We need a small digital position servo for the wings of model gliders. The kit makers we supply keep making their wings thinner, and nothing we sell fits any more. The pocket is 9 mm deep. The body gets 22 mm of length and the mounting lugs 31 mm, with 28 mm along the output shaft including the spline. The frames already exist: two 2 mm holes, 23.8 mm apart, with the screws going in through the thickness of the wing. So do our horns: 15-tooth 4 mm spline, M2 screw. The pushrod runs lengthwise along the pocket and hooks in 10 mm from the shaft. Give it at least 50 mm of free lead and the usual three-way plug, 2.54 pitch for 0.64 square pins.

We'll sell it as a 7 g, 3 kg cm servo, so 0.294 N m at 8.4 V. It also has to hold 1 kg on the horn for as long as the flaps are down. Unloaded, 60 degrees should take no more than 0.06 s at 8.4 V and 0.09 s at 4.8 V. It gets 4.8 to 8.4 V from the receiver and the normal 500 to 2500 microsecond pulses, which should give 180 degrees of travel. The inside of the wing is dry, anywhere from -10 to 60 °C.

Plan on 10,000 a year, built on our own lines, at about 25 dollars each in parts and labour. Our gear hobs go no finer than module 0.3, and I'm happy to buy in whatever is a catalogue item. People do strip gears in hard landings, so our service bench must be able to change one damaged gear without scrapping the rest.

**Design reasoning**

## What the shaft must do

Three kilograms at 10 mm is 3 × 9.81 × 0.010 = 0.294 N m, with 29.4 N of side pull. The lasting load of 1 kg is 0.1 N m. Sixty degrees in 0.06 s is 167 rpm.

A coreless motor 7 mm across and 11 long fits the pocket. It gives 0.95 mN m/A and 10,000 rpm/V, and may run to 70,000 rpm. I limit it to 1.45 A and take 68% efficiency for five greased meshes, an estimate. Three limits set the ratio:

- Torque: 0.294 / (1.45 × 0.00095 × 0.68) = 314 at least.
- Speed at 8.4 V: 70,000 / 167 = 420 at most.
- Speed at 4.8 V: (4.8 V - 0.1 A × 3.5 Ω) × 10,000 = 44,500 rpm, and 44,500 / 111 = 400 at most.

I take 340.

## Folding the train into 22 mm

| Choice | Taken | Alternative | Why it loses |
|---|---|---|---|
| Motor | upright, parallel to the output | lying along the body | needs a crown gear at module 0.15, with its depth set by hand |
| Gear axes | two pins, and one gear loose on the output shaft | every gear on its own axis | centres add up to 20.4 mm; with 4 mm at each end the body is 28 long |
| Meshes | five | four | 4.3:1 each puts about 43 teeth on the last wheel: module 0.15 instead of 0.25, and two thirds more root stress |
| Angle sensor | potentiometer on the output shaft | magnet and chip | costs more, and sits 11.7 mm from the motor's axis and its magnet |
| Case | milled aluminium, 0.4 mm walls | die-cast, about 0.8 mm walls | adds about 1 g, and the bores still need machining |

The largest wheel is 7.02 mm across. With 0.09 of air and 0.4 of wall a side, the body is 8 mm thick.

## Five meshes, from 1.3 mN m to 0.294 N m

The teeth are 10:34, 11:43, 12:46, 12:32 and 10:25. The first three meshes are module 0.15, then come 0.20 and 0.25. Face widths grow from 0.5 to 2.8 mm with the load. The last two meshes use a 25° pressure angle for thicker tooth roots.

| Output axis | Needed | Available |
|---|---|---|
| Torque, 8.4 V | 0.294 N m | 1.45 × 0.00095 × 340 × 0.68 = 0.32 N m |
| Speed, 8.4 V | 167 rpm | 192 rpm, held there by the controller |
| Speed, 4.8 V | 111 rpm | 44,500 / 340 = 131 rpm |

At the specified torque the last mesh carries 0.294 / 0.003125 = 94 N along the pitch circle, or 104 N square to the flank. Its wheel sits between two ball bearings 8.6 mm apart. The upper one takes 104 × 6.0 / 8.6 = 73 N from this mesh, and up to 44 N more from the pushrod. A stall at 0.32 N m raises each of these by 9%.

The second gear pin is 0.99 mm thick and held at both ends. Held only in the deck, it would see 104 N × 5 mm / 0.095 mm³ from the last mesh, over 5,000 MPa. That is why the top case has a step beside its tower.

## Backlash against binding

Each pin hole has a position zone of 0.04 mm and is cut in one set-up with the bearing seat. The last two meshes have 0.045 of backlash, so their centres may close by 0.045 / (2 tan 25°) = 0.048 before they bind. The first three have 0.02 and may close by only 0.027. Two zones at their worst bring motor and first pin, or the two pins, 0.04 closer, which binds. So every train is turned by hand before the case is closed, and before release these zones must shrink or the first two meshes get more backlash.

The price is play at the horn: about 1.3° from the teeth, and 1.65° with the play of the bores, both estimates. The potentiometer sits on the output shaft itself, so the controller still reads the true angle.

## Making the pieces

A hob needs room to run out beside a pinion. Here the next wheel starts 0.15 to 0.25 mm away, and the modules are finer than our hobs cut. Cutting wheel and pinion apart and pressing them together would add a joint to each of 40,000 compound gears a year. At 25 dollars a servo I mould each in one piece from steel powder. The thrust hubs stay inside the pinion roots so that the mould draws.

| Piece | Material | Process |
|---|---|---|
| Top case, middle case, bottom cover | aluminium 6061-T6 | milled, anodised |
| Gears 1 to 4 | 16MnCr5 | metal-moulded, bores sized, case-hardened |
| Output gear with shaft and spline | stainless 420 | metal-moulded, tapped, hardened, journals ground |
| Motor pinion | 42CrMo4 | metal-moulded, drilled, left unhardened |
| Lead grommet | EPDM | moulded |
| Insulating film | PET | die-cut, self-adhesive |
| Control board | FR4 | etched, placed, reflowed |

Bought: motor, potentiometer, two bearings (4 × 7 × 2 and 1.5 × 5 × 2), ground pins, brass washers, shim and spacer, M1 × 15 thread-forming screws, and the ready-crimped lead.

## Board and lead under the deck

The board lies beside the motor's tail. It carries the controller, a four-transistor bridge, a current shunt and a choke. The potentiometer's legs solder straight into it, and two short wires reach the motor.

The lead's cores are 1.1 mm thick. The underside rises by 1.1 at that end, so they leave without standing below the case. The slot in the cover is open to the end and the seam, so the cover comes off past a soldered lead. A slit grommet fills the slot and takes the pull.

## Assembly and service

1. Press the lower bearing and both pins into the deck. Bond in the motor, with its pinion fitted, from below.
2. Stack washers, greased gears and spacer, then drop the output shaft through gear 3 and the lower bearing.
3. Add shim and washer, fit the top case with its bearing, and check that the train runs freely.
4. Press the potentiometer onto the shaft's flat and bond it. Fit and solder the board.
5. Slip on the grommet, fit the cover, drive four screws from below and calibrate.

The journals are 0.01 mm under their bearings. With the screws out, the top case lifts off, the output draws out, and the compound gears follow one by one.

## Check against the brief

| Target | Verdict |
|---|---|
| Pocket 9 deep, 22 body, 31 over lugs, 28 along the shaft | Met: 8, 20, 27.8 and 25.3 mm |
| Holes 23.8 apart, 15-tooth spline, M2, plug | Met by size: two 2 mm holes at 23.8, M2 tapped 3.4 deep, three ways at 2.54 for 0.64 pins. The spline has 15 teeth, 3.96 over the tips; its fit has to be tried in the buyer's horns |
| Free lead of 50 mm | Met: about 60 |
| 7 g | Missed: the pieces add up to about 8.2 g with the lead, and the specification carries that figure; steel gears and metal case are the cost. Question to the buyer: may it be sold at its true weight? |
| 0.294 N m at 8.4 V | To be tested: motor and ratio give 0.32 by calculation, but tooth life, the second pin's bending and the upper bearing's static load are unproven |
| 0.06 s and 0.09 s for 60° | To be tested: 0.052 and about 0.076 s at full speed, but starting and braking the rotor add several milliseconds |
| 1 kg held | To be tested at 25 °C; missed at 60 °C |
| 180° from 500 to 2500 µs, 4.8 to 8.4 V | Sensor track covers 330°; firmware to be tested |
| -10 to 60 °C | Cold running to be tested; hot holding as above |
| One gear changed alone | To be tested for the output gear and the four compound gears: they come out singly, but each time the shaft must leave the potentiometer's press-on hub and go back in; missed for the motor pinion, which is pressed on its shaft. The bench needs a puller that grips its teeth and pushes on the shaft's end; whether the knurl holds a second pinion has to be tested |
| 25 dollars | Not costed; served by one-piece moulded gears, catalogue parts and thread-forming screws. Part prices and labour still have to be added up |

On holding: with ripple, 0.1 N m takes about 0.54 A rms. That gives 0.54² × 4.1 Ω × 70 K/W ≈ 84 K. With the board's own heat the winding reaches up to about 117 °C from 25 °C, against 125 allowed; the thermal resistance is an estimate. At 60 °C the same load would take it well past 125 °C, so the firmware cuts back. A stronger motor must come in, still of 10,000 rpm/V for the speed at 4.8 V, whose winding rises by less than 120 - 60 = 60 K under this load, board's heat included, instead of 92 K, as the firmware keeps it under 120 °C. A longer one may fit the 2.7 mm left along the shaft; its size has to be worked out, it adds weight, and its heavier rotor means checking both times for 60° again.

Other weak spots:

- Flank pressure in the last mesh is near 2,000 MPa at stall, an estimate, so stalls must be short.
- The winding relies on firmware to cut a stall within about a second, and sooner when hot; this has to be tested with the horn blocked.
- There is no mechanical end stop, and neither seam is sealed. The wing is dry, but the firmware's way back out of the sensor's 30° gap must be proved.

## Too hot for a summer wing, too heavy for its name

The model below still has the 7 × 11 motor, and 7 g in its name. Release waits for the stronger motor, for first meshes that can't bind, for the costing and for the buyer's answer on weight. It also waits for the tests in the table and among the weak spots. The puller's trial comes first, since a knurl that slips would change the motor's shaft.

design.py (build123d, millimetres) builds the pieces and their assembly, and ends with product, the parts list, where each made piece names the folder of its shop programs. Its other words: bodies: what moves as one, the first standing still; joins: how the copies of a body hold; joints: a tree, each at 0 in the pose drawn; couples: gears, screws, belts and cables; cables: drawn only; order: each copy with the way it comes from, and how far; show: about six seconds of the product at work; stands: false if it is held, hung or bolted down; mounted: what a wall, door or bench holds; yearly: how many are made in a year; spec: the ratings, loads, sizes and flows of such a product; drives: what moves each axis; tools: tool points with their payload; tolerances: datums, sizes and fits that matter, by piece. Part 1 of 2:

FILE: design.py
"""Micro wing servo, 7 g: coreless motor, five steel spur meshes, three-piece milled aluminium case."""
import math
from collections import namedtuple

from build123d import *

# ---------------------------------------------------------------- case, outside
LENGTH, WIDTH, CORNER_R = 20, 8, 0.5
BOTTOM_H, MIDDLE_H, TOP_H = 5.3, 8.1, 4.4
EDGE = 0.15                                   # break on the outer edges
STEP_H, RAMP_X = 1.1, -1.9                    # the underside rises at 45 degrees toward the lead
OUTPUT_X, TOWER_R, TOWER_H = 5.7, 3.95, 4.7
HIGH_STEP_H, LOW_STEP_H, NOSE_R = 3.5, 1.7, 1.05
LUG_T, LUG_TIP, LUG_R, LUG_ROOT_R = 1, 13.9, 1.4, 0.5
LUG_PITCH, LUG_HOLE, LUG_SINK = 23.8, 2, 2.25  # mounting face: two 2 mm holes, 23.8 apart
SPLINE_HOLE = 4.3
SCREW_X, SCREW_Y = 9.15, 3.15
RELIEF_R, RELIEF_H = 1.05, 0.6                # corner reliefs for the screw heads
SCREW_HEAD_D, SCREW_HEAD_H, SCREW_HEAD_R = 1.6, 0.55, 0.3
CROSS_L, CROSS_W, CROSS_DEPTH = 0.9, 0.22, 0.35  # the heads' recess
SCREW_D, SCREW_PITCH, SCREW_L, SCREW_CLEAR = 1, 0.25, 15, 1.1  # M1, 2.2 and 3.3 deep in the top case
PILOT_D, PILOT_DEPTH = 0.9, 3.8

# ---------------------------------------------------------------- case, inside
WALL, ROOF = 0.4, 0.5
SPIGOT_H, SPIGOT_PLAY = 0.4, 0.03             # play a side
LEAD_IN, BREAK = 0.3, 0.1
FINE_LEAD_IN = 0.15                           # on both halves of a fit whose walls or pins have no room for more
COLLAR_X, TALL_COLLAR_H, LOW_COLLAR_H = 4.5, 2, 0.5  # they guide the top case before the pins reach it
WELL_R, WELL_DEPTH = 2.9, 0.7                 # sunk in the deck for the first mesh
PINION_POCKET_R = 2.05
BAY_X0, BAY_X1, BAY_R = -2, 9.05, 1.6         # room for the potentiometer and the board's parts
DECK_T = 2.3
TONGUE_X0, TONGUE_X1, LIP_HALF, CHANNEL_W = -3.8, BAY_X0, 2.8, 3.7  # the tongue ends clear of the motor wires' solder joints
SUMP_R = 3.1                                  # the cover's room under the board's ledge
CAPACITOR_X = 2.55                            # the supply's capacitor hangs under the board's +y edge
NOTCH_L, NOTCH_R, NOTCH_DEPTH = 2, 2.1, 1.3   # the ledge is cut away beside it
PAD_NOTCH_R = 1.1                             # and beside the motor wires' solder joints
EXIT_X, EXIT_W, EXIT_R = 6.4, 3.6, 1.1        # the lead's slot, open to the end and the seam
ROOM_R = WIDTH / 2 - WALL
SPIGOT_R = ROOM_R - SPIGOT_PLAY
ROOM_X = LENGTH / 2 - WIDTH / 2               # centres of the room's round ends

# ---------------------------------------------------------------- gear train
# Addenda, dedenda, shifts, thinning and the heights of the round roots are in modules
Mesh = namedtuple("Mesh", "module pinion wheel pressure_angle pinion_addendum pinion_dedendum pinion_shift wheel_shift wheel_thinning wheel_root_arc face")
MESHES = [                                    # from the motor to the output, 340 to 1; backlash 0.02, and 0.045 in the last two
    Mesh(0.15, 10, 34, 20, 0.85, 1.25, 0.60, -0.60, 0.07, 0.3, 0.5),
    Mesh(0.15, 11, 43, 20, 0.95, 1.25, 0.50, -0.50, 0.07, 0.3, 0.5),
    Mesh(0.15, 12, 46, 20, 0.92, 1.25, 0.60, -0.60, 0.07, 0.3, 0.9),
    Mesh(0.20, 12, 32, 25, 0.85, 1.35, 0.60, -0.80, 0.20, 0.6, 1.5),
    Mesh(0.25, 10, 25, 25, 0.85, 1.35, 0.50, -0.51, 0.20, 0.6, 2.8),
]
PINION_THINNING, PINION_ROOT_ARC, WHEEL_DEDENDUM = 0.07, 0.15, 1.25
RIM, WEB_T, RECESS_HUB_D = 2.7, 0.5, 2.4      # wide wheels are cored out from below; the rim in modules
MOTOR_X = -ROOM_X
PIN_1_X = MOTOR_X + MESHES[0].module * (MESHES[0].pinion + MESHES[0].wheel) / 2
PIN_2_X = PIN_1_X + MESHES[1].module * (MESHES[1].pinion + MESHES[1].wheel) / 2
HIGH_STEP_R = NOSE_R + (TOWER_R - NOSE_R) * (PIN_2_X - PIN_1_X) / (OUTPUT_X - PIN_1_X)  # both steps share their flanks
PIN_1_D, PIN_1_L, PIN_2_D, PIN_2_L = 0.8, 6.5, 1, 9  # the holes' sizes and the pins' lengths
PIN_1_GRIP, PIN_2_GRIP = 0.8, 1.5             # their knurled ends are pressed into the deck
PIN_1_TOP_D = 0.85                            # the top case fits the second pin closely, and only steadies the lightly loaded first
PIN_POSITION = 0.04                           # the zone of each pin hole and of the motor's pilot, cut in one set-up with the bearing seat
KNURL = 0.05                                  # a knurl's crests over its hole
CLOSE_FIT = 0.01                              # pins and journals are ground this much under their bores, as gauged on each hardened lot
RUN_PLAY, END_PLAY, WHEEL_GAP = 0.02, 0.1, 0.15
WASHER = (1.05, 2, 0.15)                      # bore, outside, thickness; a thinner or thicker one sets the end play
SHIM = (4.05, 4.8, 0.15)
SPACER_BORE, SPACER_D = 1.55, 1.9             # loose on the output's shaft, under gear 3
UPPER_BEARING, LOWER_BEARING = (4, 7, 2), (1.5, 5, 2)  # MR74 and 691X, both open
UPPER_RELIEF_D, UPPER_RELIEF_H, LOWER_RELIEF_D = 6, 0.1, 4  # the shoulders bear on the outer rings only
SEAT_PRESS = 0.01                             # on the outer rings
HUB_1_D, HUB_2_D, HUB_3_D, HUB_4_D = 1.42, 1.55, 2.05, 1.8  # thrust faces, inside the pinions' roots so that the mould draws
HUB_H = 0.1
MOTOR_PINION_H = 1.1

# ---------------------------------------------------------------- output
SPLINE_TEETH, SPLINE_D, SPLINE_ROOT_D, SPLINE_LAND = 15, 3.96, 3.35, 0.12  # 15-tooth 4 mm servo spline
SPLINE_H, SPLINE_CHAMFER = 2.8, 0.25
HORN_THREAD, HORN_SINK = 2, 2.4               # M2 for the horn screw
HORN_TAP_DEPTH, HORN_DRILL, HORN_DRILL_DEPTH = 3.4, 1.6, 4.2
SHAFT_D, FLAT_AT = LOWER_BEARING[0] - CLOSE_FIT, 0.5  # the output's own shaft, and its flat for the potentiometer
OUTPUT_RECESS = 2

# ---------------------------------------------------------------- electrics
MOTOR_D, MOTOR_L, MOTOR_CAP, MOTOR_SHAFT_D = 7, 11, 1.6, 0.7
MOTOR_BOSS_D, MOTOR_BOSS_H, MOTOR_Z = 2.5, 0.8, 11.6
MOTOR_TAIL_D, MOTOR_TAIL_H, MOTOR_END_PLAY = 6, 0.5, 0.15     # the step of the end cap, and the room under the can
MOTOR_EDGE, THRUST_T = 0.2, 0.6               # the can's rims, and the floor under the shaft
WINDING_D, WINDING_T, WINDING_L, WINDING_HUB_H = 6.1, 0.3, 7.9, 0.6
AIR_GAP, WINDING_PLAY = 0.1, 0.2              # beside the winding and at its ends
TAB, TAB_Y, TAB_X, TAB_Z = (1.2, 0.8, 0.2), 2.2, -2.6, 2.1    # the motor's solder tabs
GLUE_GAP = 0.04
MOTOR_BORE = MOTOR_D + 0.15                   # pilot and front face locate the motor; the can lies free in its glue
POT_D, POT_H, POT_TAIL_X, POT_TAIL_W = 6.5, 2.2, 1.2, 4.2
POT_PEG_X, POT_PEG_Y, POT_PEG_D, POT_PEG_H = 2.2, 1.4, 0.96, 0.6
POT_PEG_HOLE = 1.15                           # the peg only clocks the potentiometer
POT_HUB_D, POT_PRESS = 2.4, 0.03              # the hub is this tight over the shaft and its flat
POT_LEG_X, POT_LEG_PITCH, POT_LEG_D = 1.7, 1.27, 0.4
POT_PILOT_H, POT_LEG_PROUD, WIPER_D, WIPER_T = 0.2, 0.4, 5, 0.6
BOARD_T, BOARD_X0, BOARD_X1 = 0.8, -2.3, 9
BOARD_PLAY, BOARD_HOLE, BOARD_CORNER = 0.1, 0.6, 0.5
LEAD_PAD_X, MOTOR_PAD_X, MOTOR_PAD_Y = 7.1, -1.2, 2.65
FILM_T, FILM_X0, FILM_X1, FILM_W, FILM_R = 0.1, -2, 5.9, 5.8, 1.5
GROMMET_HEAD_W, GROMMET_SLIT = 4.8, 1         # the head lies behind the slot's cheeks; the slit pinches the cores
MOTOR_WIRE_D = 0.5
CORE_D, CORE_PITCH = 1.1, 1.15
LEAD_BEND_R = 3 * CORE_D
LOOP_X, LOOP_Y, LOOP_R = 30, 3, 5.5
TWIST_X0, TWIST_X1, PLUG_X, PLUG_Y = 22, 13, 7, 6  # it turns on edge before the plug
PLUG_L, PLUG_W, PLUG_H, PLUG_PITCH, HEADER_PIN = 14, 7.9, 2.6, 2.54, 0.64  # JR servo plug for 0.64 square pins at 2.54
PLUG_COLLAR_L, PLUG_COLLAR, PLUG_BEVEL = 4, 0.3, 0.6
PLUG_NOSE_T, PLUG_MOUTH, CONTACT_W, CONTACT_L, BARREL_D = 0.8, 0.9, 1.6, 11, 1.4
WINDOW_X, LATCH_X, LATCH_L, LATCH_SLIT = -7.5, -5.5, 3, 0.25

# ---------------------------------------------------------------- heights in the product
MIDDLE_Z = BOTTOM_H
TOP_Z = MIDDLE_Z + MIDDLE_H
TOWER_Z = TOP_Z + TOP_H + TOWER_H
CEILING_Z = TOP_Z + TOP_H - ROOF
DECK_Z = TOP_Z
WELL_Z = DECK_Z - WELL_DEPTH
UPPER_BEARING_Z = TOWER_Z - ROOF - UPPER_BEARING[2]
LOWER_BEARING_Z = DECK_Z - LOWER_BEARING[2]
GEAR_1_Z = WELL_Z + WASHER[2]
GEAR_2_Z = DECK_Z + WASHER[2]
GEAR_3_Z = GEAR_2_Z + MESHES[1].face + WHEEL_GAP
GEAR_4_Z = GEAR_3_Z + MESHES[2].face + WHEEL_GAP
SHIM_Z = UPPER_BEARING_Z - END_PLAY / 2 - SHIM[2]
OUTPUT_Z = SHIM_Z - MESHES[4].face
MOTOR_PINION_Z = GEAR_1_Z + (MESHES[0].face - MOTOR_PINION_H) / 2
POT_Z = DECK_Z - DECK_T                       # the face that bears on the deck
BOARD_Z = MIDDLE_Z - SPIGOT_H - BOARD_T
FLOOR_Z = STEP_H + ROOF
LEDGE_Z = BOARD_Z - BOARD_PLAY
MOTOR_FLOOR_Z = MOTOR_Z - MOTOR_L + MOTOR_TAIL_H - MOTOR_END_PLAY
TOP_WASHER_Z = CEILING_Z - END_PLAY - WASHER[2]
LEAD_BEND_X, LEAD_BEND_Z = LEAD_PAD_X + LEAD_BEND_R, CORE_D / 2 + LEAD_BEND_R
PIN_1_Z, PIN_2_Z = WELL_Z - PIN_1_GRIP, DECK_Z - PIN_2_GRIP
SCREWS = [(x, y) for x in (-SCREW_X, SCREW_X) for y in (-SCREW_Y, SCREW_Y)]

# Lengths of the output gear, from its wheel's underside
SHAFT_L = OUTPUT_Z - POT_Z + POT_H
FLAT_L = POT_H + BREAK
JOURNAL_TOP = UPPER_BEARING_Z + UPPER_BEARING[2] - OUTPUT_Z
OUTPUT_H = TOWER_Z + SPLINE_H - OUTPUT_Z

# Wheel and pinion are one moulded piece, as no hob is finer than module 0.3
# A compound gear: the mesh of its wheel, its whole height, the hub on top, its bore, and whether its spindle enters from above
Gear = namedtuple("Gear", "stage height hub_d hub_h bore from_above")
GEARS = [
    Gear(0, TOP_WASHER_Z - GEAR_1_Z, HUB_1_D, TOP_WASHER_Z - GEAR_3_Z, PIN_1_D, False),
    Gear(1, GEAR_4_Z - GEAR_2_Z, HUB_2_D, HUB_H, PIN_2_D, False),
    Gear(2, OUTPUT_Z - END_PLAY / 2 - GEAR_3_Z, HUB_3_D, HUB_H, LOWER_BEARING[0], True),
    Gear(3, UPPER_BEARING_Z - END_PLAY - GEAR_4_Z, HUB_4_D, HUB_H, PIN_2_D, False),
]

UP = (Align.CENTER, Align.CENTER, Align.MIN)
DOWN = (Align.CENTER, Align.CENTER, Align.MAX)


def level(z):
    return Plane.XY.offset(z)


def polar(radius, angle):
    return radius * math.cos(angle), radius * math.sin(angle)


def teardrop(nose_x, nose_r):
    """The tower's circle and a round nose, joined by their tangents."""
    lean = math.pi / 2 + math.asin((TOWER_R - nose_r) / (OUTPUT_X - nose_x))
    (tx, ty), (nx, ny) = polar(TOWER_R, lean), polar(nose_r, lean)
    with BuildSketch() as sketch:
        with BuildLine():
            ThreePointArc((OUTPUT_X + tx, -ty), (OUTPUT_X + TOWER_R, 0), (OUTPUT_X + tx, ty))
            Line((OUTPUT_X + tx, ty), (nose_x + nx, ny))
            ThreePointArc((nose_x + nx, ny), (nose_x - nose_r, 0), (nose_x + nx, -ny))
            Line((nose_x + nx, -ny), (OUTPUT_X + tx, -ty))
        make_face()
    return sketch.sketch


def round_ended(x0, x1, half, corner):
    """From x0, where it has two rounded corners, to a half circle that ends at x1."""
    with BuildSketch() as sketch:
        with BuildLine():
            FilletPolyline((x1 - half, half), (x0, half), (x0, -half), (x1 - half, -half), radius=corner)
            ThreePointArc((x1 - half, -half), (x1, 0), (x1 - half, half))
        make_face()
    return sketch.sketch


def involute_teeth(mesh, count, shift, addendum, dedendum, thinning, root_arc, first):
    """Spur teeth with round roots; first is the angle of one tooth."""
    module, angle = mesh.module, math.radians(mesh.pressure_angle)
    pitch_r = module * count / 2
    base_r = pitch_r * math.cos(angle)
    tip_r, root_r = pitch_r + module * (addendum + shift), pitch_r - module * (dedendum - shift)
    foot_r = root_r + root_arc * module
    start_r = max(base_r, foot_r)
    thickness = module * (math.pi / 2 + 2 * shift * math.tan(angle) - thinning)

    def half(r):
        roll = math.acos(base_r / r)
        return thickness / (2 * pitch_r) + math.tan(angle) - angle - math.tan(roll) + roll

    with BuildSketch() as sketch:
        with BuildLine():
            for k in range(count):
                at, pitch = first + 2 * math.pi * k / count, 2 * math.pi / count
                for side in (-1, 1):
                    ThreePointArc(*[polar(r, at + side * half(r)) for r in (start_r, (start_r + tip_r) / 2, tip_r)])
                    if start_r > foot_r:
                        Line(*[polar(r, at + side * half(start_r)) for r in (foot_r, start_r)])
                ThreePointArc(*[polar(tip_r, at + side * half(tip_r)) for side in (-1, 0, 1)])
                ThreePointArc(polar(foot_r, at + half(start_r)), polar(root_r, at + pitch / 2), polar(foot_r, at + pitch - half(start_r)))
        make_face()
    return sketch.sketch


def pinion_teeth(mesh):
    """A tooth points along +x."""
    return involute_teeth(mesh, mesh.pinion, mesh.pinion_shift, mesh.pinion_addendum, mesh.pinion_dedendum, PINION_THINNING, PINION_ROOT_ARC, 0)


def wheel_teeth(mesh):
    """A gap points along -x."""
    return involute_teeth(mesh, mesh.wheel, mesh.wheel_shift, 1, WHEEL_DEDENDUM, mesh.wheel_thinning, mesh.wheel_root_arc, math.pi + math.pi / mesh.wheel)


def wheel_recess(mesh):
    """The ring between a wheel's hub and its rim."""
    with BuildSketch() as sketch:
        Circle(mesh.module * (mesh.wheel / 2 - WHEEL_DEDENDUM + mesh.wheel_shift - RIM))
        Circle(RECESS_HUB_D / 2, mode=Mode.SUBTRACT)
    return sketch.sketch


def d_shape(diameter, flat_at):
    """A circle with a flat toward +x."""
    with BuildSketch() as sketch:
        Circle(diameter / 2)
        with Locations((flat_at, 0)):
            Rectangle(diameter, diameter, align=(Align.MIN, Align.CENTER), mode=Mode.SUBTRACT)
    return sketch.sketch


def mouth(diameter, lead_in, align):
    """Cuts the lead-in of a bore: UP for one that runs up from here, DOWN for one that runs down."""
    radii = diameter / 2 + lead_in, diameter / 2
    Cone(*(radii if align == UP else radii[::-1]), lead_in, align=align, mode=Mode.SUBTRACT)


# ================================================================ case
def tower_level(outline, height):
    """One level of the gear tower, rooted in the roof, its top edge broken."""
    with BuildPart() as part:
        extrude(outline.moved(Location((0, 0, TOP_H - ROOF))), amount=ROOF + height)
        chamfer(part.faces().sort_by(Axis.Z)[-1].edges(), EDGE)
    return part.part


def lug_plate():
    """Both lugs as one plate through the case, with its edges broken."""
    with BuildPart() as part:
        with BuildSketch(Plane.XZ):
            RectangleRounded(2 * LUG_TIP, TOP_H, LUG_R, align=(Align.CENTER, Align.MIN))
        extrude(amount=LUG_T / 2, both=True)
        chamfer(part.faces().filter_by(Axis.Y).edges(), EDGE)
    return part.part


def make_top_case():
    """Origin: the middle of the seam."""
    lugs = lug_plate()
    tower = [tower_level(Pos(OUTPUT_X, 0) * Circle(TOWER_R), TOWER_H),
             tower_level(teardrop(PIN_2_X, HIGH_STEP_R), HIGH_STEP_H),
             tower_level(teardrop(PIN_1_X, NOSE_R), LOW_STEP_H)]
    seat_z = UPPER_BEARING_Z - TOP_Z
    with BuildPart() as part:
        with BuildSketch() as plan:
            RectangleRounded(LENGTH, WIDTH, CORNER_R)
            Rectangle(LENGTH + 3 * LUG_ROOT_R, LUG_T)
            fillet([v for v in plan.vertices() if abs(abs(v.X) - LENGTH / 2) + abs(abs(v.Y) - LUG_T / 2) < 1e-6], LUG_ROOT_R)
        extrude(amount=TOP_H)
        chamfer(part.faces().sort_by(Axis.Z)[-1].edges(), EDGE)
        add(lugs)
        for one in tower:
            add(one)
        for side in (Plane.XZ, Plane.XZ.rotated((0, 0, 180))):
            with Locations(side.offset(LUG_T / 2)), Locations((-LUG_PITCH / 2, TOP_H / 2), (LUG_PITCH / 2, TOP_H / 2)):
                CounterSinkHole(LUG_HOLE / 2, LUG_SINK / 2, LUG_T, counter_sink_angle=118)

        # Gear room, with a lead-in for the deck's collars
        with BuildSketch():
            SlotCenterToCenter(2 * ROOM_X, 2 * ROOM_R)
        extrude(amount=CEILING_Z - TOP_Z, mode=Mode.SUBTRACT)
        chamfer(max(part.faces().filter_by(Plane.XY).sort_by(Axis.Z)[0].inner_wires(), key=lambda w: w.length).edges(), FINE_LEAD_IN)
        with Locations((PIN_2_X, 0)):
            Cylinder(PINION_POCKET_R, seat_z, align=UP, mode=Mode.SUBTRACT)
        with Locations((OUTPUT_X, 0)):
            Cylinder(ROOM_R, seat_z, align=UP, mode=Mode.SUBTRACT)
            Cylinder((UPPER_BEARING[1] - SEAT_PRESS) / 2, seat_z + UPPER_BEARING[2], align=UP, mode=Mode.SUBTRACT)
            Cylinder(UPPER_RELIEF_D / 2, seat_z + UPPER_BEARING[2] + UPPER_RELIEF_H, align=UP, mode=Mode.SUBTRACT)
            Cylinder(SPLINE_HOLE / 2, TOWER_Z - TOP_Z, align=UP, mode=Mode.SUBTRACT)
        with Locations((OUTPUT_X, 0, seat_z)):
            mouth(UPPER_BEARING[1] - SEAT_PRESS, BREAK, UP)
        for x, d, ceiling, tip in ((PIN_1_X, PIN_1_TOP_D, CEILING_Z, PIN_1_Z + PIN_1_L), (PIN_2_X, PIN_2_D, UPPER_BEARING_Z, PIN_2_Z + PIN_2_L)):
            with Locations((x, 0, ceiling - TOP_Z)):
                Cylinder(d / 2, tip + END_PLAY - ceiling, align=UP, mode=Mode.SUBTRACT)
                mouth(d, FINE_LEAD_IN, UP)
        with Locations(*SCREWS):
            Cylinder(PILOT_D / 2, PILOT_DEPTH, align=UP, mode=Mode.SUBTRACT)
            mouth(PILOT_D, BREAK, UP)
    return part.part


def spigot(z, height, lead_in, x0, x1, half=WIDTH / 2):
    """What enters the next case's room, from x0 to x1 and within half of the middle. It stands on z, or hangs from it."""
    with BuildPart() as part:
        with BuildSketch(level(z)):
            SlotCenterToCenter(2 * ROOM_X, 2 * SPIGOT_R)
        extrude(amount=height)
        chamfer(part.faces().sort_by(Axis.Z)[-1 if height > 0 else 0].edges(), lead_in)
        with Locations(((x0 + x1) / 2, 0, z)):
            Box(x1 - x0, 2 * half, 4 * abs(height), mode=Mode.INTERSECT)
    return part.part


def make_middle_case():
    """Origin: the middle of the lower seam. The upper seam is the gear deck."""
    bay = round_ended(BAY_X0, BAY_X1, ROOM_R, BAY_R)
    collars = [spigot(MIDDLE_H, TALL_COLLAR_H, LEAD_IN, -LENGTH / 2, -COLLAR_X), spigot(MIDDLE_H, LOW_COLLAR_H, LEAD_IN, COLLAR_X, LENGTH / 2)]
    tongue, lip = spigot(0, -SPIGOT_H, FINE_LEAD_IN, TONGUE_X0, TONGUE_X1), spigot(0, -SPIGOT_H, FINE_LEAD_IN, ROOM_X, LENGTH / 2, LIP_HALF)
    seat_d = LOWER_BEARING[1] - SEAT_PRESS
    with BuildPart() as part:
        with BuildSketch():
            RectangleRounded(LENGTH, WIDTH, CORNER_R)
        extrude(amount=MIDDLE_H)

        # A collar at each end of the deck locates the top case
        add(collars)
        with BuildSketch(level(MIDDLE_H)):
            SlotCenterToCenter(2 * ROOM_X, 2 * WELL_R)
        extrude(amount=TALL_COLLAR_H, mode=Mode.SUBTRACT)

        # A tongue and a lip locate the bottom cover; the board lies against them, and a channel parts them for motor and grommet
        add([tongue, lip])
        Box(LENGTH, CHANNEL_W, SPIGOT_H, align=DOWN, mode=Mode.SUBTRACT)

        extrude(bay.moved(Location((0, 0, -SPIGOT_H))), amount=SPIGOT_H + POT_Z - MIDDLE_Z, mode=Mode.SUBTRACT)
        with Locations((MOTOR_X, 0, -SPIGOT_H)):
            Cylinder(MOTOR_BORE / 2, SPIGOT_H + MOTOR_Z - MIDDLE_Z, align=UP, mode=Mode.SUBTRACT)
            mouth(MOTOR_BORE, SPIGOT_H + FINE_LEAD_IN, UP)
        with Locations((MOTOR_X, 0, MOTOR_Z - MIDDLE_Z)):
            Cylinder(MOTOR_BOSS_D / 2, DECK_Z - MOTOR_Z, align=UP, mode=Mode.SUBTRACT)
            mouth(MOTOR_BOSS_D, LEAD_IN, UP)
        with Locations((POT_PEG_X, POT_PEG_Y, POT_Z - MIDDLE_Z)):
            Cylinder(POT_PEG_HOLE / 2, POT_PEG_H + END_PLAY, align=UP, mode=Mode.SUBTRACT)
            mouth(POT_PEG_HOLE, FINE_LEAD_IN, UP)

        # Seats in the deck
        with BuildSketch(level(MIDDLE_H)):
            SlotCenterPoint(((MOTOR_X + PIN_1_X) / 2, 0), (PIN_1_X, 0), 2 * WELL_R)
        extrude(amount=-WELL_DEPTH, mode=Mode.SUBTRACT)
        for x, d, z, grip in ((PIN_1_X, PIN_1_D, WELL_Z, PIN_1_GRIP), (PIN_2_X, PIN_2_D, DECK_Z, PIN_2_GRIP)):
            with Locations((x, 0, z - MIDDLE_Z)):
                Cylinder(d / 2, grip, align=DOWN, mode=Mode.SUBTRACT)
                mouth(d, BREAK, DOWN)
        with Locations((OUTPUT_X, 0, MIDDLE_H)):
            CounterBoreHole(LOWER_RELIEF_D / 2, seat_d / 2, LOWER_BEARING[2], DECK_T)
            mouth(seat_d, LEAD_IN, DOWN)
        with Locations(*SCREWS):
            Hole(SCREW_CLEAR / 2)
    return part.part


def exit_outline(end_x):
    """The lead's slot, from its round-cornered start to end_x."""
    with BuildSketch() as sketch:
        with Locations((EXIT_X, 0)):
            Rectangle(end_x - EXIT_X, EXIT_W, align=(Align.MIN, Align.CENTER))
        fillet(sketch.vertices().group_by(Axis.X)[0], EXIT_R)
    return sketch.sketch


def screw_seat_z(x):
    return RELIEF_H + (STEP_H if x > 0 else 0)


def make_bottom_cover():
    """Origin: the middle of the plane that the deep end stands on."""
    lead_exit = exit_outline(LENGTH)
    with BuildPart() as part:
        with BuildSketch():
            RectangleRounded(LENGTH, WIDTH, CORNER_R)
        extrude(amount=BOTTOM_H)
        with BuildSketch(Plane.XZ):
            Polygon((RAMP_X, 0), (LENGTH, 0), (LENGTH, STEP_H), (RAMP_X + STEP_H, STEP_H), align=None)
        extrude(amount=WIDTH, both=True, mode=Mode.SUBTRACT)
        underside = part.faces().filter_by(Plane.XY).sort_by(Axis.Z)[:2]
        chamfer([e for e in underside.edges() if abs(e.center().Y) > WIDTH / 4 or abs(e.center().X) > ROOM_X], EDGE)
        for x, y in SCREWS:
            with BuildSketch():
                with Locations((x + math.copysign(RELIEF_R, x), y + math.copysign(RELIEF_R, y))):
                    RectangleRounded(4 * RELIEF_R, 4 * RELIEF_R, RELIEF_R)
            extrude(amount=screw_seat_z(x), mode=Mode.SUBTRACT)

        # The board's ledge, the room under it, the notches for the capacitor and the motor wires' joints, and the motor's well
        with BuildSketch(level(BOTTOM_H)):
            SlotCenterToCenter(2 * ROOM_X, 2 * ROOM_R)
        extrude(amount=LEDGE_Z - BOTTOM_H, mode=Mode.SUBTRACT)
        chamfer(part.faces().sort_by(Axis.Z)[-1].inner_wires()[0].edges(), FINE_LEAD_IN)
        with BuildSketch(level(BOTTOM_H)):
            SlotCenterToCenter(2 * ROOM_X, 2 * SUMP_R)
        extrude(amount=FLOOR_Z - BOTTOM_H, mode=Mode.SUBTRACT)
        with BuildSketch(level(LEDGE_Z)):
            with Locations((CAPACITOR_X, ROOM_R - NOTCH_R)):
                SlotCenterToCenter(NOTCH_L, 2 * NOTCH_R)
            with Locations((MOTOR_PAD_X, 0)):
                SlotOverall(2 * ROOM_R, 2 * PAD_NOTCH_R, rotation=90)
        extrude(amount=-NOTCH_DEPTH, mode=Mode.SUBTRACT)
        with Locations((MOTOR_X, 0, MOTOR_FLOOR_Z)):
            Cylinder(ROOM_R, BOTTOM_H, align=UP, mode=Mode.SUBTRACT)
        with Locations((MOTOR_X, 0, ROOF)):
            Cylinder(SUMP_R, BOTTOM_H, align=UP, mode=Mode.SUBTRACT)

        # The lead leaves through the floor. Its slot is open, so the cover goes on and off past the soldered lead
        extrude(lead_exit, amount=BOTTOM_H, mode=Mode.SUBTRACT)
        with Locations(*SCREWS):
            Hole(SCREW_CLEAR / 2)
    return part.part


def grommet_slit(y):
    """The lead's bend, from y out through the grommet's side."""
    with BuildPart() as part:
        with BuildSketch(Plane.XZ.offset(-y)):
            with Locations((LEAD_BEND_X, LEAD_BEND_Z)):
                Circle(LEAD_BEND_R + GROMMET_SLIT / 2)
                Circle(LEAD_BEND_R - GROMMET_SLIT / 2, mode=Mode.SUBTRACT)
        extrude(amount=-WIDTH)
    return part.part


def make_lead_grommet():
    """It goes sideways onto the three cores and fills the cover's slot. A pull on the lead ends at its head. Origin: as the cover's."""
    neck, slit = exit_outline(LENGTH / 2), grommet_slit(-EXIT_W / 2)
    with BuildPart() as part:
        extrude(neck.moved(Location((0, 0, STEP_H))), amount=BOTTOM_H - STEP_H)
        chamfer([e for e in part.faces().sort_by(Axis.Z)[0].edges() if e.center().X < LENGTH / 2 - BREAK], LEAD_IN)
        with Locations((BOARD_X1 + BOARD_PLAY, 0, BOARD_Z)):
            Box(WIDTH, WIDTH, BOTTOM_H, align=(Align.MAX, Align.CENTER, Align.MIN), mode=Mode.SUBTRACT)
        with BuildSketch(level(FLOOR_Z)):
            with Locations((ROOM_X, 0)):
                Circle(SUMP_R)
                Rectangle(WIDTH, GROMMET_HEAD_W, align=(Align.MIN, Align.CENTER), mode=Mode.INTERSECT)
        extrude(amount=BOARD_Z - FLOOR_Z)
        add(slit, mode=Mode.SUBTRACT)
    return part.part


# ================================================================ gears
def compound_gear(gear, bored=True):
    """Wheel, pinion and thrust hub in one piece. Origin: the wheel's underside."""
    mesh = MESHES[gear.stage]
    wheel, pinion = wheel_teeth(mesh), pinion_teeth(MESHES[gear.stage + 1])
    with BuildPart() as part:
        extrude(wheel, amount=mesh.face, dir=(0, 0, 1))
        extrude(pinion, amount=gear.height - gear.hub_h, dir=(0, 0, 1))
        with Locations((0, 0, gear.height)):
            Cylinder(gear.hub_d / 2, gear.hub_h, align=DOWN)
        if mesh.face > WEB_T:
            extrude(wheel_recess(mesh), amount=mesh.face - WEB_T, dir=(0, 0, 1), mode=Mode.SUBTRACT)
        if bored:
            Hole(gear.bore / 2)
            with Locations((0, 0, gear.height if gear.from_above else 0)):
                mouth(gear.bore, FINE_LEAD_IN, DOWN if gear.from_above else UP)
    return part.part


def make_gear_1():
    return compound_gear(GEARS[0])


def make_gear_2():
    return compound_gear(GEARS[1])


def make_gear_3():
    return compound_gear(GEARS[2])


def make_gear_4():
    return compound_gear(GEARS[3])


def make_motor_pinion(bored=True):
    teeth = pinion_teeth(MESHES[0])
    with BuildPart() as part:
        extrude(teeth, amount=MOTOR_PINION_H, dir=(0, 0, 1))
        if bored:
            Hole(MOTOR_SHAFT_D / 2)
            mouth(MOTOR_SHAFT_D, BREAK, UP)
    return part.part


def spline_teeth():
    """V teeth; a groove lies on +x."""
    pitch, land = 2 * math.pi / SPLINE_TEETH, SPLINE_LAND / SPLINE_D
    corners = [(SPLINE_ROOT_D, 0), (SPLINE_D, pitch / 2 - land), (SPLINE_D, pitch / 2 + land)]
    with BuildSketch() as sketch:
        Polygon(*[polar(d / 2, k * pitch + angle) for k in range(SPLINE_TEETH) for d, angle in corners], align=None)
    return sketch.sketch


def make_output_gear(tapped=True, stock=0):
    """Shaft, wheel, journal and spline in one piece, so that nothing is joined between the two bearings.
    The shaft carries gear 3 and turns the potentiometer. Origin: the wheel's underside."""
    wheel, spline = wheel_teeth(MESHES[4]), spline_teeth()
    tip_r = SPLINE_D / 2
    with BuildPart() as part:
        Cylinder((UPPER_BEARING[0] - CLOSE_FIT) / 2 + stock, JOURNAL_TOP, align=UP)
        chamfer(part.edges().sort_by(Axis.Z)[-1], FINE_LEAD_IN + stock)
        Cylinder(SHAFT_D / 2 + stock, SHAFT_L, align=DOWN)
        fillet(part.edges().filter_by(GeomType.CIRCLE).group_by(Axis.Z)[1].sort_by(SortBy.RADIUS)[0], FINE_LEAD_IN)
        chamfer(part.edges().sort_by(Axis.Z)[0], LEAD_IN + stock)
        with Locations((FLAT_AT + stock, 0, -SHAFT_L)):
            Box(SHAFT_D, 2 * SHAFT_D, FLAT_L, align=(Align.MIN, Align.CENTER, Align.MIN), mode=Mode.SUBTRACT)
        extrude(wheel, amount=MESHES[4].face, dir=(0, 0, 1))
        extrude(spline, amount=OUTPUT_H, dir=(0, 0, 1))
        with BuildSketch(Plane.XZ):
            Polygon((tip_r - SPLINE_CHAMFER, OUTPUT_H), (tip_r + SPLINE_CHAMFER, OUTPUT_H - 2 * SPLINE_CHAMFER), (tip_r + SPLINE_CHAMFER, OUTPUT_H), align=None)
        revolve(axis=Axis.Z, mode=Mode.SUBTRACT)
        extrude(wheel_recess(MESHES[4]), amount=OUTPUT_RECESS, dir=(0, 0, 1), mode=Mode.SUBTRACT)
        if tapped:
            with Locations((0, 0, OUTPUT_H)):
                CounterSinkHole(HORN_THREAD / 2, HORN_SINK / 2, HORN_TAP_DEPTH, counter_sink_angle=90)
                Cylinder(HORN_DRILL / 2, HORN_DRILL_DEPTH, align=DOWN, mode=Mode.SUBTRACT)
    return part.part


# ================================================================ board and film
LEAD_PADS = [(LEAD_PAD_X, k * CORE_PITCH) for k in (1, 0, -1)]       # minus, plus, signal
POT_PADS = [(POT_LEG_X, k * POT_LEG_PITCH) for k in (1, 0, -1)]      # minus, wiper, 3.3 V
MOTOR_PADS = [(MOTOR_PAD_X, k * MOTOR_PAD_Y) for k in (1, -1)]
BOARD_R = ROOM_R - BOARD_PLAY


def make_control_board():
    """Origin: on the underside, under the middle of the case."""
    outline = round_ended(BOARD_X0, ROOM_X + BOARD_R, BOARD_R, BOARD_CORNER)
    with BuildPart() as part:
        extrude(outline, amount=BOARD_T, dir=(0, 0, 1))
        split(bisect_by=Plane.YZ.offset(BOARD_X1), keep=Keep.BOTTOM)
        with Locations(*LEAD_PADS, *POT_PADS, *MOTOR_PADS):
            Hole(BOARD_HOLE / 2)
    return part.part


def make_insulating_film():
    with BuildPart() as part:
        with BuildSketch():
            RectangleRounded(FILM_X1 - FILM_X0, FILM_W, FILM_R)
        extrude(amount=FILM_T)
    return part.part


# ================================================================ bought parts
def ring(bore, outside, height):
    with BuildPart() as part:
        Cylinder(outside / 2, height, align=UP)
        Hole(bore / 2)
    return part.part


def outer_ring(bore, outside, width):
    """The race, with its balls and cage."""
    section = (outside - bore) / 2
    with BuildPart() as part:
        Cylinder(outside / 2, width, align=UP)
        chamfer(part.edges().filter_by(GeomType.CIRCLE), FINE_LEAD_IN)
        Hole(bore / 2 + section / 4 + RUN_PLAY)
        with Locations((0, 0, 0), (0, 0, width)):
            Cylinder(outside / 2 - section / 4, 2 * BREAK, mode=Mode.SUBTRACT)
    return part.part


def inner_ring(bore, outside, width):
    with BuildPart() as part:
        Cylinder(bore / 2 + (outside - bore) / 8, width, align=UP)
        Hole(bore / 2)
        chamfer(part.edges().filter_by(GeomType.CIRCLE).group_by(SortBy.RADIUS)[0], BREAK)
    return part.part


def gear_pin(hole, length, grip):
    """Ground, with a knurled foot. Origin: the foot's end."""
    with BuildPart() as part:
        Cylinder((hole - CLOSE_FIT) / 2, length, align=UP)
        Cylinder((hole + KNURL) / 2, grip, align=UP)        # the knurl, plain over its crests
        chamfer(part.edges().sort_by(Axis.Z)[0], BREAK)
        chamfer(part.edges().sort_by(Axis.Z)[-1], FINE_LEAD_IN)
    return part.part


def make_case_screw():
    """M1 pan head with a cross recess. Origin: under the head; the shank points to -z."""
    with BuildPart() as part:
        Cylinder(SCREW_HEAD_D / 2, SCREW_HEAD_H, align=UP)
        fillet(part.edges().sort_by(Axis.Z)[-1], SCREW_HEAD_R)
        Cylinder(SCREW_D / 2, SCREW_L, align=DOWN)
        chamfer(part.edges().sort_by(Axis.Z)[0], FINE_LEAD_IN)
        with BuildSketch(level(SCREW_HEAD_H)):
            Rectangle(CROSS_L, CROSS_W)
            Rectangle(CROSS_W, CROSS_L)
        extrude(amount=-CROSS_DEPTH, mode=Mode.SUBTRACT)
    return part.part


def make_motor():
    """Can, magnet, end cap and two solder tabs. Origin: the front face."""
    with BuildPart() as part:
        Cylinder(MOTOR_D / 2, MOTOR_L - MOTOR_TAIL_H, align=DOWN)
        chamfer(part.edges().filter_by(GeomType.CIRCLE), MOTOR_EDGE)
        Cylinder(MOTOR_TAIL_D / 2, MOTOR_L, align=DOWN)
        Cylinder(MOTOR_BOSS_D / 2 - RUN_PLAY / 2, MOTOR_BOSS_H, align=UP)
        with Locations(*[(TAB_X - MOTOR_X, k * TAB_Y, TAB_Z - MOTOR_Z) for k in (1, -1)]):
            Box(*TAB, align=(Align.MAX, Align.CENTER, Align.CENTER))
        with Locations((0, 0, MOTOR_CAP - MOTOR_L)):
            Cylinder(WINDING_D / 2 + AIR_GAP, WINDING_HUB_H + 2 * WINDING_PLAY, align=UP, mode=Mode.SUBTRACT)
        with BuildSketch(level(MOTOR_CAP - MOTOR_L)):
            Circle(WINDING_D / 2 + AIR_GAP)
            Circle(WINDING_D / 2 - WINDING_T - AIR_GAP, mode=Mode.SUBTRACT)
        extrude(amount=WINDING_L + 2 * WINDING_PLAY, mode=Mode.SUBTRACT)
        with Locations((0, 0, THRUST_T - MOTOR_L)):
            Cylinder((MOTOR_SHAFT_D + RUN_PLAY) / 2, 2 * MOTOR_L, align=UP, mode=Mode.SUBTRACT)
    return part.part


def make_motor_rotor():
    """Shaft and hollow copper winding."""
    foot, tip = MOTOR_CAP - MOTOR_L + WINDING_PLAY, MOTOR_PINION_Z + MOTOR_PINION_H - MOTOR_Z
    with BuildPart() as part:
        with Locations((0, 0, foot)):
            Cylinder(WINDING_D / 2, WINDING_L, align=UP)
        with Locations((0, 0, foot + WINDING_HUB_H)):
            Cylinder(WINDING_D / 2 - WINDING_T, WINDING_L, align=UP, mode=Mode.SUBTRACT)
        with Locations((0, 0, tip)):
            Cylinder(MOTOR_SHAFT_D / 2, tip + MOTOR_L - THRUST_T - END_PLAY, align=DOWN)
            Cylinder((MOTOR_SHAFT_D + KNURL) / 2, MOTOR_PINION_H, align=DOWN)       # the knurl, plain over its crests
    return part.part


def make_potentiometer():
    """Housing with its pilot, peg and three legs. Origin: on the axis, in the face that bears on the deck."""
    with BuildPart() as part:
        with BuildSketch():
            Circle(POT_D / 2)
            Rectangle(OUTPUT_X - POT_TAIL_X, POT_TAIL_W, align=(Align.MAX, Align.CENTER))
        extrude(amount=-POT_H)
        Cylinder((LOWER_RELIEF_D - GLUE_GAP) / 2, POT_PILOT_H, align=UP)
        with Locations((POT_PEG_X - OUTPUT_X, POT_PEG_Y)):
            Cylinder(POT_PEG_D / 2, POT_PEG_H, align=UP)
        with Locations(*[(x - OUTPUT_X, y) for x, y in POT_PADS]):
            Cylinder(POT_LEG_D / 2, POT_Z - BOARD_Z + POT_LEG_PROUD, align=DOWN)
        Hole((POT_HUB_D + RUN_PLAY) / 2)
        with Locations((0, 0, -POT_H / 2)):
            Cylinder(WIPER_D / 2 + AIR_GAP, WIPER_T + END_PLAY, mode=Mode.SUBTRACT)
    return part.part


def make_potentiometer_rotor():
    """Hub with a D hole that grips the flat without play, and the wiper's carrier."""
    hole = d_shape(SHAFT_D - POT_PRESS, FLAT_AT - POT_PRESS / 2)
    with BuildPart() as part:
        Cylinder(POT_HUB_D / 2, POT_H, align=DOWN)
        with Locations((0, 0, -POT_H / 2)):
            Cylinder(WIPER_D / 2, WIPER_T)
        extrude(hole, amount=POT_H, dir=(0, 0, -1), mode=Mode.SUBTRACT)
        mouth(SHAFT_D, FINE_LEAD_IN, DOWN)
    return part.part


PLUG_WAYS = [k * PLUG_PITCH for k in (-1, 0, 1)]

def make_plug_housing():
    """Origin: the middle of the face that the cores enter; the nose points to -x."""
    with BuildPart() as part:
        with BuildSketch(Plane.YZ) as section:
            Rectangle(PLUG_W, PLUG_H)
            chamfer(section.vertices().group_by(Axis.Y)[0], PLUG_BEVEL)    # the two bevels key it
        extrude(amount=-PLUG_L)
        Box(PLUG_COLLAR_L, PLUG_W + 2 * PLUG_COLLAR, PLUG_H + 2 * PLUG_COLLAR, align=(Align.MAX, Align.CENTER, Align.CENTER))
        with Locations(*[(0, y, 0) for y in PLUG_WAYS]):
            Box(PLUG_L - PLUG_NOSE_T, CONTACT_W, CONTACT_W, align=(Align.MAX, Align.CENTER, Align.CENTER), mode=Mode.SUBTRACT)
            Box(2 * PLUG_L, PLUG_MOUTH, PLUG_MOUTH, mode=Mode.SUBTRACT)
        with BuildSketch():                                         # windows, and the slits beside the latches
            with Locations(*[(WINDOW_X, y) for y in PLUG_WAYS]):
                Rectangle(CONTACT_W, CONTACT_W)
            with Locations(*[(LATCH_X, y + side * (CONTACT_W - LATCH_SLIT) / 2) for y in PLUG_WAYS for side in (-1, 1)]):
                Rectangle(LATCH_L, LATCH_SLIT)
        extrude(amount=PLUG_H, mode=Mode.SUBTRACT)
    return part.part


def make_plug_contact():
    """Box socket for the receiver's square pin, and its crimp barrel. Origin: the barrel's mouth."""
    with BuildPart() as part:
        with BuildSketch(Plane.YZ):
            Circle(BARREL_D / 2)
        extrude(amount=-CONTACT_L / 2)
        with BuildSketch(Plane.YZ.offset(-CONTACT_L)):
            Rectangle(CONTACT_W, CONTACT_W)
            Rectangle(HEADER_PIN, HEADER_PIN, mode=Mode.SUBTRACT)
        extrude(amount=CONTACT_L / 2 + BREAK)
    return part.part


PLUG_Z = PLUG_W / 2 + PLUG_COLLAR
CONTACT_X = PLUG_X - PLUG_L + PLUG_NOSE_T + CONTACT_L

if __name__ == "__main__":
    washer, screw, contact = ring(*WASHER), make_case_screw(), make_plug_contact()
    assembly = Compound(children=[
        Location((0, 0, MIDDLE_Z)) * make_middle_case(),  # Middle case-1
        Location((0, 0, TOP_Z)) * make_top_case(),  # Top case-1
        Location((0, 0, 0)) * make_bottom_cover(),  # Bottom cover-1
        *[Location((x, y, screw_seat_z(x)), (180, 0, 0)) * screw for x, y in SCREWS],  # Case screw
        Location((MOTOR_X, 0, MOTOR_Z)) * make_motor(),  # Motor-1
        Location((MOTOR_X, 0, MOTOR_Z)) * make_motor_rotor(),  # Motor rotor-1
        Location((MOTOR_X, 0, MOTOR_PINION_Z)) * make_motor_pinion(),  # Motor pinion-1
        Location((PIN_1_X, 0, PIN_1_Z)) * gear_pin(PIN_1_D, PIN_1_L, PIN_1_GRIP),  # First gear pin-1
        Location((PIN_2_X, 0, PIN_2_Z)) * gear_pin(PIN_2_D, PIN_2_L, PIN_2_GRIP),  # Second gear pin-1
        *[Location((x, 0, z)) * washer for x, z in ((PIN_1_X, WELL_Z), (PIN_2_X, DECK_Z), (PIN_1_X, TOP_WASHER_Z))],  # Thrust washer
        Location((PIN_1_X, 0, GEAR_1_Z)) * make_gear_1(),  # Gear 1-1
        Location((PIN_2_X, 0, GEAR_2_Z)) * make_gear_2(),  # Gear 2-1
        Location((OUTPUT_X, 0, GEAR_3_Z)) * make_gear_3(),  # Gear 3-1
        Location((PIN_2_X, 0, GEAR_4_Z)) * make_gear_4(),  # Gear 4-1
        Location((OUTPUT_X, 0, OUTPUT_Z)) * make_output_gear(),  # Output gear-1
        Location((OUTPUT_X, 0, DECK_Z)) * ring(SPACER_BORE, SPACER_D, GEAR_3_Z - DECK_Z),  # Spacer-1
        Location((OUTPUT_X, 0, SHIM_Z)) * ring(*SHIM),  # Shim-1
        Location((OUTPUT_X, 0, UPPER_BEARING_Z)) * outer_ring(*UPPER_BEARING),  # Upper bearing outer ring-1
        Location((OUTPUT_X, 0, UPPER_BEARING_Z)) * inner_ring(*UPPER_BEARING),  # Upper bearing inner ring-1
        Location((OUTPUT_X, 0, LOWER_BEARING_Z)) * outer_ring(*LOWER_BEARING),  # Lower bearing outer ring-1
        Location((OUTPUT_X, 0, LOWER_BEARING_Z)) * inner_ring(*LOWER_BEARING),  # Lower bearing inner ring-1
        Location((OUTPUT_X, 0, POT_Z)) * make_potentiometer(),  # Potentiometer-1
        Location((OUTPUT_X, 0, POT_Z)) * make_potentiometer_rotor(),  # Potentiometer rotor-1
        Location((0, 0, BOARD_Z)) * make_control_board(),  # Control board-1
        Location(((FILM_X0 + FILM_X1) / 2, 0, FLOOR_Z)) * make_insulating_film(),  # Insulating film-1
        Location((0, 0, 0)) * make_lead_grommet(),  # Lead grommet-1
        Location((PLUG_X, PLUG_Y, PLUG_Z), (-90, 0, 0)) * make_plug_housing(),  # Plug housing-1
        *[Location((CONTACT_X, PLUG_Y, PLUG_Z + z)) * contact for z in PLUG_WAYS],  # Plug contact
    ])


def lead_core(way, colour):
    """One core, from its pad down through the cover, along the floor and back to its contact; way is 1, 0 or -1."""
    y, z, lean = way * CORE_PITCH, CORE_D / 2, math.sqrt(0.5)
    loop_r = LOOP_R - y
    points = [([LEAD_PAD_X, y, BOARD_Z], [0, 0, -1]),
              ([LEAD_BEND_X - lean * LEAD_BEND_R, y, LEAD_BEND_Z - lean * LEAD_BEND_R], [lean, 0, -lean]),
              ([LEAD_BEND_X, y, z], [1, 0, 0]),
              ([LOOP_X, LOOP_Y - loop_r, z], [1, 0, 0]),
              ([LOOP_X + loop_r, LOOP_Y, z], [0, 1, 0]),
              ([LOOP_X, LOOP_Y + loop_r, z], [-1, 0, 0]),
              ([TWIST_X0, LOOP_Y + loop_r, z], [-1, 0, 0]),
              ([TWIST_X1, PLUG_Y, PLUG_Z - CORE_PITCH + y], [-1, 0, 0]),
              ([PLUG_X, PLUG_Y, PLUG_Z + way * PLUG_PITCH], [-1, 0, 0]),
              ([CONTACT_X, PLUG_Y, PLUG_Z + way * PLUG_PITCH], [-1, 0, 0])]
    return {"d": CORE_D, "finish": colour, "through": [["case", *point] for point in points]}


def motor_wire(side, colour):
    tab, pad = [TAB_X, side * TAB_Y, TAB_Z], [MOTOR_PAD_X, side * MOTOR_PAD_Y, BOARD_Z]
    return {"d": MOTOR_WIRE_D, "finish": colour, "through": [["case", tab, [1, 0, 0]], ["case", pad, [0, 0, 1]]]}


def spindle(name, x, z):
    return {"name": name, "type": "hinge", "on": "case", "moves": name, "at": [x, 0, z], "axis": [0, 0, 1]}


def mesh_couple(stage, follows, drive, pinion, wheel):
    return {"follows": follows, "drive": drive, "ratio": -MESHES[stage].wheel / MESHES[stage].pinion, "between": [pinion, wheel]}


def pin_holes(seam_z, seat_d, seat_z, side_z, hole_z, others=()):
    """Both pin holes of a case piece, placed from its seam, its bearing seat and its broad side."""
    return {"general": "ISO 2768-mK",
            "datums": [[0, (WIDTH - WALL / 2) / 2, seam_z], [OUTPUT_X, (seat_d - SEAT_PRESS) / 2, seat_z], [0, WIDTH / 2, side_z]],
            "features": [{"at": [x, 0, z], "position": PIN_POSITION} for x, z in zip((PIN_1_X, PIN_2_X), hole_z)] + list(others)}


CASE_ALLOY, GEAR_STEEL, PINION_STEEL, OUTPUT_STEEL = "aluminium 6061-T6", "case-hardening steel 16MnCr5", "alloy steel 42CrMo4", "stainless steel 420"
GROMMET_RUBBER = "rubber EPDM"
GREASE = "synthetic gear grease with PTFE, NLGI 1, -40 to 130 C, friction 0.1 or less on steel"
MOTOR = "coreless DC motor 7 x 11, 3 to 8.4 V, 3 ohm, 0.95 mN m/A, 10000 rpm/V, to 70000 rpm, winding to 125 C, knurled shaft"
POT = "hollow-shaft potentiometer 5 kohm linear, 6.5 mm, endless, 330 degree track, press-on hub"
PLUG = "JR servo lead, ready crimped, with its plug of 3 ways, 2.54 pitch, 3 A"
MR74, R691X = "ball bearing MR74 open 4x7x2, greased", "ball bearing 691X open 1.5x5x2, greased"
ABOVE, BELOW = [0, 0, 1], [0, 0, -1]

product = {
    "name": "Micro wing servo, 7 g, 3 kg cm",
    "yearly": 10000,
    "pieces": {
        "Top case": {"folder": "top_case", "material": CASE_ALLOY, "finish": "#1f1d24 anodised aluminium"},
        "Middle case": {"folder": "middle_case", "material": CASE_ALLOY, "finish": "#8f39ad anodised aluminium"},
        "Bottom cover": {"folder": "bottom_cover", "material": CASE_ALLOY, "finish": "#1f1d24 anodised aluminium"},
        "Motor pinion": {"folder": "motor_pinion", "material": PINION_STEEL, "finish": "steel"},
        "Gear 1": {"folder": "gear_1", "material": GEAR_STEEL, "finish": "steel"},
        "Gear 2": {"folder": "gear_2", "material": GEAR_STEEL, "finish": "steel"},
        "Gear 3": {"folder": "gear_3", "material": GEAR_STEEL, "finish": "steel"},
        "Gear 4": {"folder": "gear_4", "material": GEAR_STEEL, "finish": "steel"},
        "Output gear": {"folder": "output_gear", "material": OUTPUT_STEEL, "finish": "stainless steel"},
        "Lead grommet": {"folder": "lead_grommet", "material": GROMMET_RUBBER, "finish": "black rubber"},
        "Control board": {"folder": "control_board", "material": "FR4", "finish": "green plastic"},
        "Insulating film": {"folder": "insulating_film", "material": "PET", "finish": "#c8861e plastic"},
        "Case screw": {"bought": "thread-forming pan head screw M1x15, cross recess, nickel-plated steel", "material": "steel", "finish": "nickel",
                       "threads": [{"male": True, "d": SCREW_D, "pitch": -SCREW_PITCH, "from": [0, 0, 4 - SCREW_L], "to": [0, 0, -SCREW_L]}]},
        "Motor": {"bought": MOTOR, "material": "steel", "finish": "nickel", "grams": 1.35},
        "Motor rotor": {"bought": MOTOR, "material": "steel", "finish": "copper", "grams": 0.25},
        "First gear pin": {"bought": "hardened and ground pin 0.79x6.5 h5, one end knurled", "material": "bearing steel 100Cr6", "finish": "steel"},
        "Second gear pin": {"bought": "hardened and ground pin 0.99x9 h5, one end knurled", "material": "bearing steel 100Cr6", "finish": "steel"},
        "Thrust washer": {"bought": "brass shim washer 1x2x0.15", "material": "brass C260", "finish": "brass"},
        "Shim": {"bought": "brass shim washer 4x4.8x0.15", "material": "brass C260", "finish": "brass"},
        "Spacer": {"bought": "brass bearing spacer 1.5x1.9x0.8", "material": "brass C360", "finish": "brass"},
        "Upper bearing outer ring": {"bought": MR74, "material": "bearing steel 100Cr6", "finish": "steel", "grams": 0.16},
        "Upper bearing inner ring": {"bought": MR74, "material": "bearing steel 100Cr6", "finish": "steel", "grams": 0.07},
        "Lower bearing outer ring": {"bought": R691X, "material": "bearing steel 100Cr6", "finish": "steel", "grams": 0.12},
        "Lower bearing inner ring": {"bought": R691X, "material": "bearing steel 100Cr6", "finish": "steel", "grams": 0.04},
        "Potentiometer": {"bought": POT, "material": "PBT-GF30", "finish": "#5fae4a plastic", "grams": 0.13},
        "Potentiometer rotor": {"bought": POT, "material": "acetal (POM)", "finish": "black plastic", "grams": 0.03},
        "Plug housing": {"bought": PLUG, "material": "PA6", "finish": "black plastic", "grams": 0.22},
        "Plug contact": {"bought": PLUG, "material": "brass C260", "finish": "gold", "grams": 0.05},
    },
    "bodies": {
        "case": ["Middle case-1"],
        "output": ["Output gear-1", "Spacer-1", "Shim-1", "Upper bearing inner ring-1", "Lower bearing inner ring-1", "Potentiometer rotor-1"],
        "gear 4": ["Gear 4-1"], "gear 3": ["Gear 3-1"], "gear 2": ["Gear 2-1"], "gear 1": ["Gear 1-1", "Thrust washer-3"],
        "rotor": ["Motor rotor-1", "Motor pinion-1"],
    },
    # The journals slide in the inner rings, so the top case lifts off, the output draws out, and each gear can be changed alone
    "joins": [
        ["Motor-1", "Middle case-1", "glue"],
        ["Potentiometer-1", "Middle case-1", "glue"],
        ["Potentiometer-1", "Control board-1", "solder"],    # SAC305 (tin, silver, copper) with no-clean flux, as for the board's parts and wires
        ["Insulating film-1", "Bottom cover-1", "glue"],  # self-adhesive
        ["Potentiometer rotor-1", "Output gear-1", "press"],    # on the flat, by hand
        ["First gear pin-1", "Middle case-1", "press"],     # on the knurl
        ["Second gear pin-1", "Middle case-1", "press"],    # on the knurl
        ["Motor pinion-1", "Motor rotor-1", "press"],    # on the knurl
        ["Upper bearing outer ring-1", "Top case-1", "press"],
        ["Lower bearing outer ring-1", "Middle case-1", "press"],
    ],
    "tolerances": {
        "Top case": pin_holes(0, UPPER_BEARING[1], UPPER_BEARING_Z + UPPER_BEARING[2] / 2 - TOP_Z, TOP_H / 2,
                              [z + ROOF - TOP_Z for z in (CEILING_Z, UPPER_BEARING_Z)]),
        "Middle case": pin_holes(MIDDLE_H, LOWER_BEARING[1], MIDDLE_H - LOWER_BEARING[2] / 2, MIDDLE_H / 2,
                                 [WELL_Z - PIN_1_GRIP / 2 - MIDDLE_Z, MIDDLE_H - PIN_2_GRIP / 2],
                                 [{"at": [MOTOR_X, 0, (MOTOR_Z + WELL_Z) / 2 - MIDDLE_Z], "d": MOTOR_BOSS_D, "size": "H9", "position": PIN_POSITION},
                                  {"at": [MOTOR_X, 0, MIDDLE_H / 2], "d": MOTOR_BORE, "size": "H9"}]),
    },
    "joints": [
        {**spindle("output", OUTPUT_X, UPPER_BEARING_Z + 1), "range": [-90, 90]},   # the controller's range; there is no stop
        spindle("gear 4", PIN_2_X, GEAR_4_Z + 1),
        spindle("gear 3", OUTPUT_X, GEAR_3_Z + 1),      # it runs on the output's shaft, and its angle is counted from the case
        spindle("gear 2", PIN_2_X, GEAR_2_Z + 1),
        spindle("gear 1", PIN_1_X, GEAR_1_Z + 1),
        spindle("rotor", MOTOR_X, MOTOR_Z),
    ],
    # Listed from the output back; it is the motor that drives them
    "couples": [
        mesh_couple(4, "gear 4", "output", "Gear 4-1", "Output gear-1"),
        mesh_couple(3, "gear 3", "gear 4", "Gear 3-1", "Gear 4-1"),
        mesh_couple(2, "gear 2", "gear 3", "Gear 2-1", "Gear 3-1"),
        mesh_couple(1, "gear 1", "gear 2", "Gear 1-1", "Gear 2-1"),
        mesh_couple(0, "rotor", "gear 1", "Motor pinion-1", "Gear 1-1"),
    ],
    # 0.95 mN m an ampere, 340 to 1, 0.68 through the greased train: 0.22 N m an ampere, with 3.5 ohm in winding, bridge, choke and lead.
    # Stall: 0.32 N m at the controller's limit of 1.45 A, 0.30 N m at 4.8 V.
    # Free, 60 degrees take 0.076 s at 4.8 V; at 8.4 V the controller holds them to 0.052 s.
    # Lifting the rated load takes 0.46 A, up to 0.54 A rms with its ripple; the winding settles at 117 C or less in still air of 25 C.
    "drives": [{"joint": "output", "by": ["Motor-1", "Motor rotor-1"], "rated": 0.1, "peak": 0.29, "speed": 1150, "brake": False}],
    # The lasting load, where the pushrod hooks into a 10 mm horn
    "tools": [{"on": "Output gear-1", "at": [OUTPUT_X, -10, TOWER_Z + SPLINE_H], "payload_kg": 1}],
    # Supply: 4.8 to 8.4 V from the receiver, 1.5 A at most, by the red and black cores (28 AWG) to J1.
    # 3.3 V, 11 mA: regulator U2 on the board, for the controller U1, the bridge's gates and the potentiometer.
    # Motor: the interlocked bridge Q1 to Q4 (1.7 A; it brakes between pulses, after a dead time of 2 us), shunt R5, choke L1 (2.5 A, 0.1 ohm), and the two wires from J2.
    # Potentiometer: its legs stand in the board; the wiper goes to U1's converter, and R6 pulls it to 0 V in the track's gap.
    # Command: pulses of 500 to 2500 us by the white core and R1 to U1. There is no holding brake and no stop button.
    # U1's firmware closes the loop, turns back out of the gap and limits the current, also while reversing.
    # From the current and its own temperature sensor it keeps the winding under 120 C
    "cables": [
        lead_core(1, "black plastic"), lead_core(0, "#e8333a plastic"), lead_core(-1, "white plastic"),
        motor_wire(1, "red plastic"), motor_wire(-1, "blue plastic"),
    ],
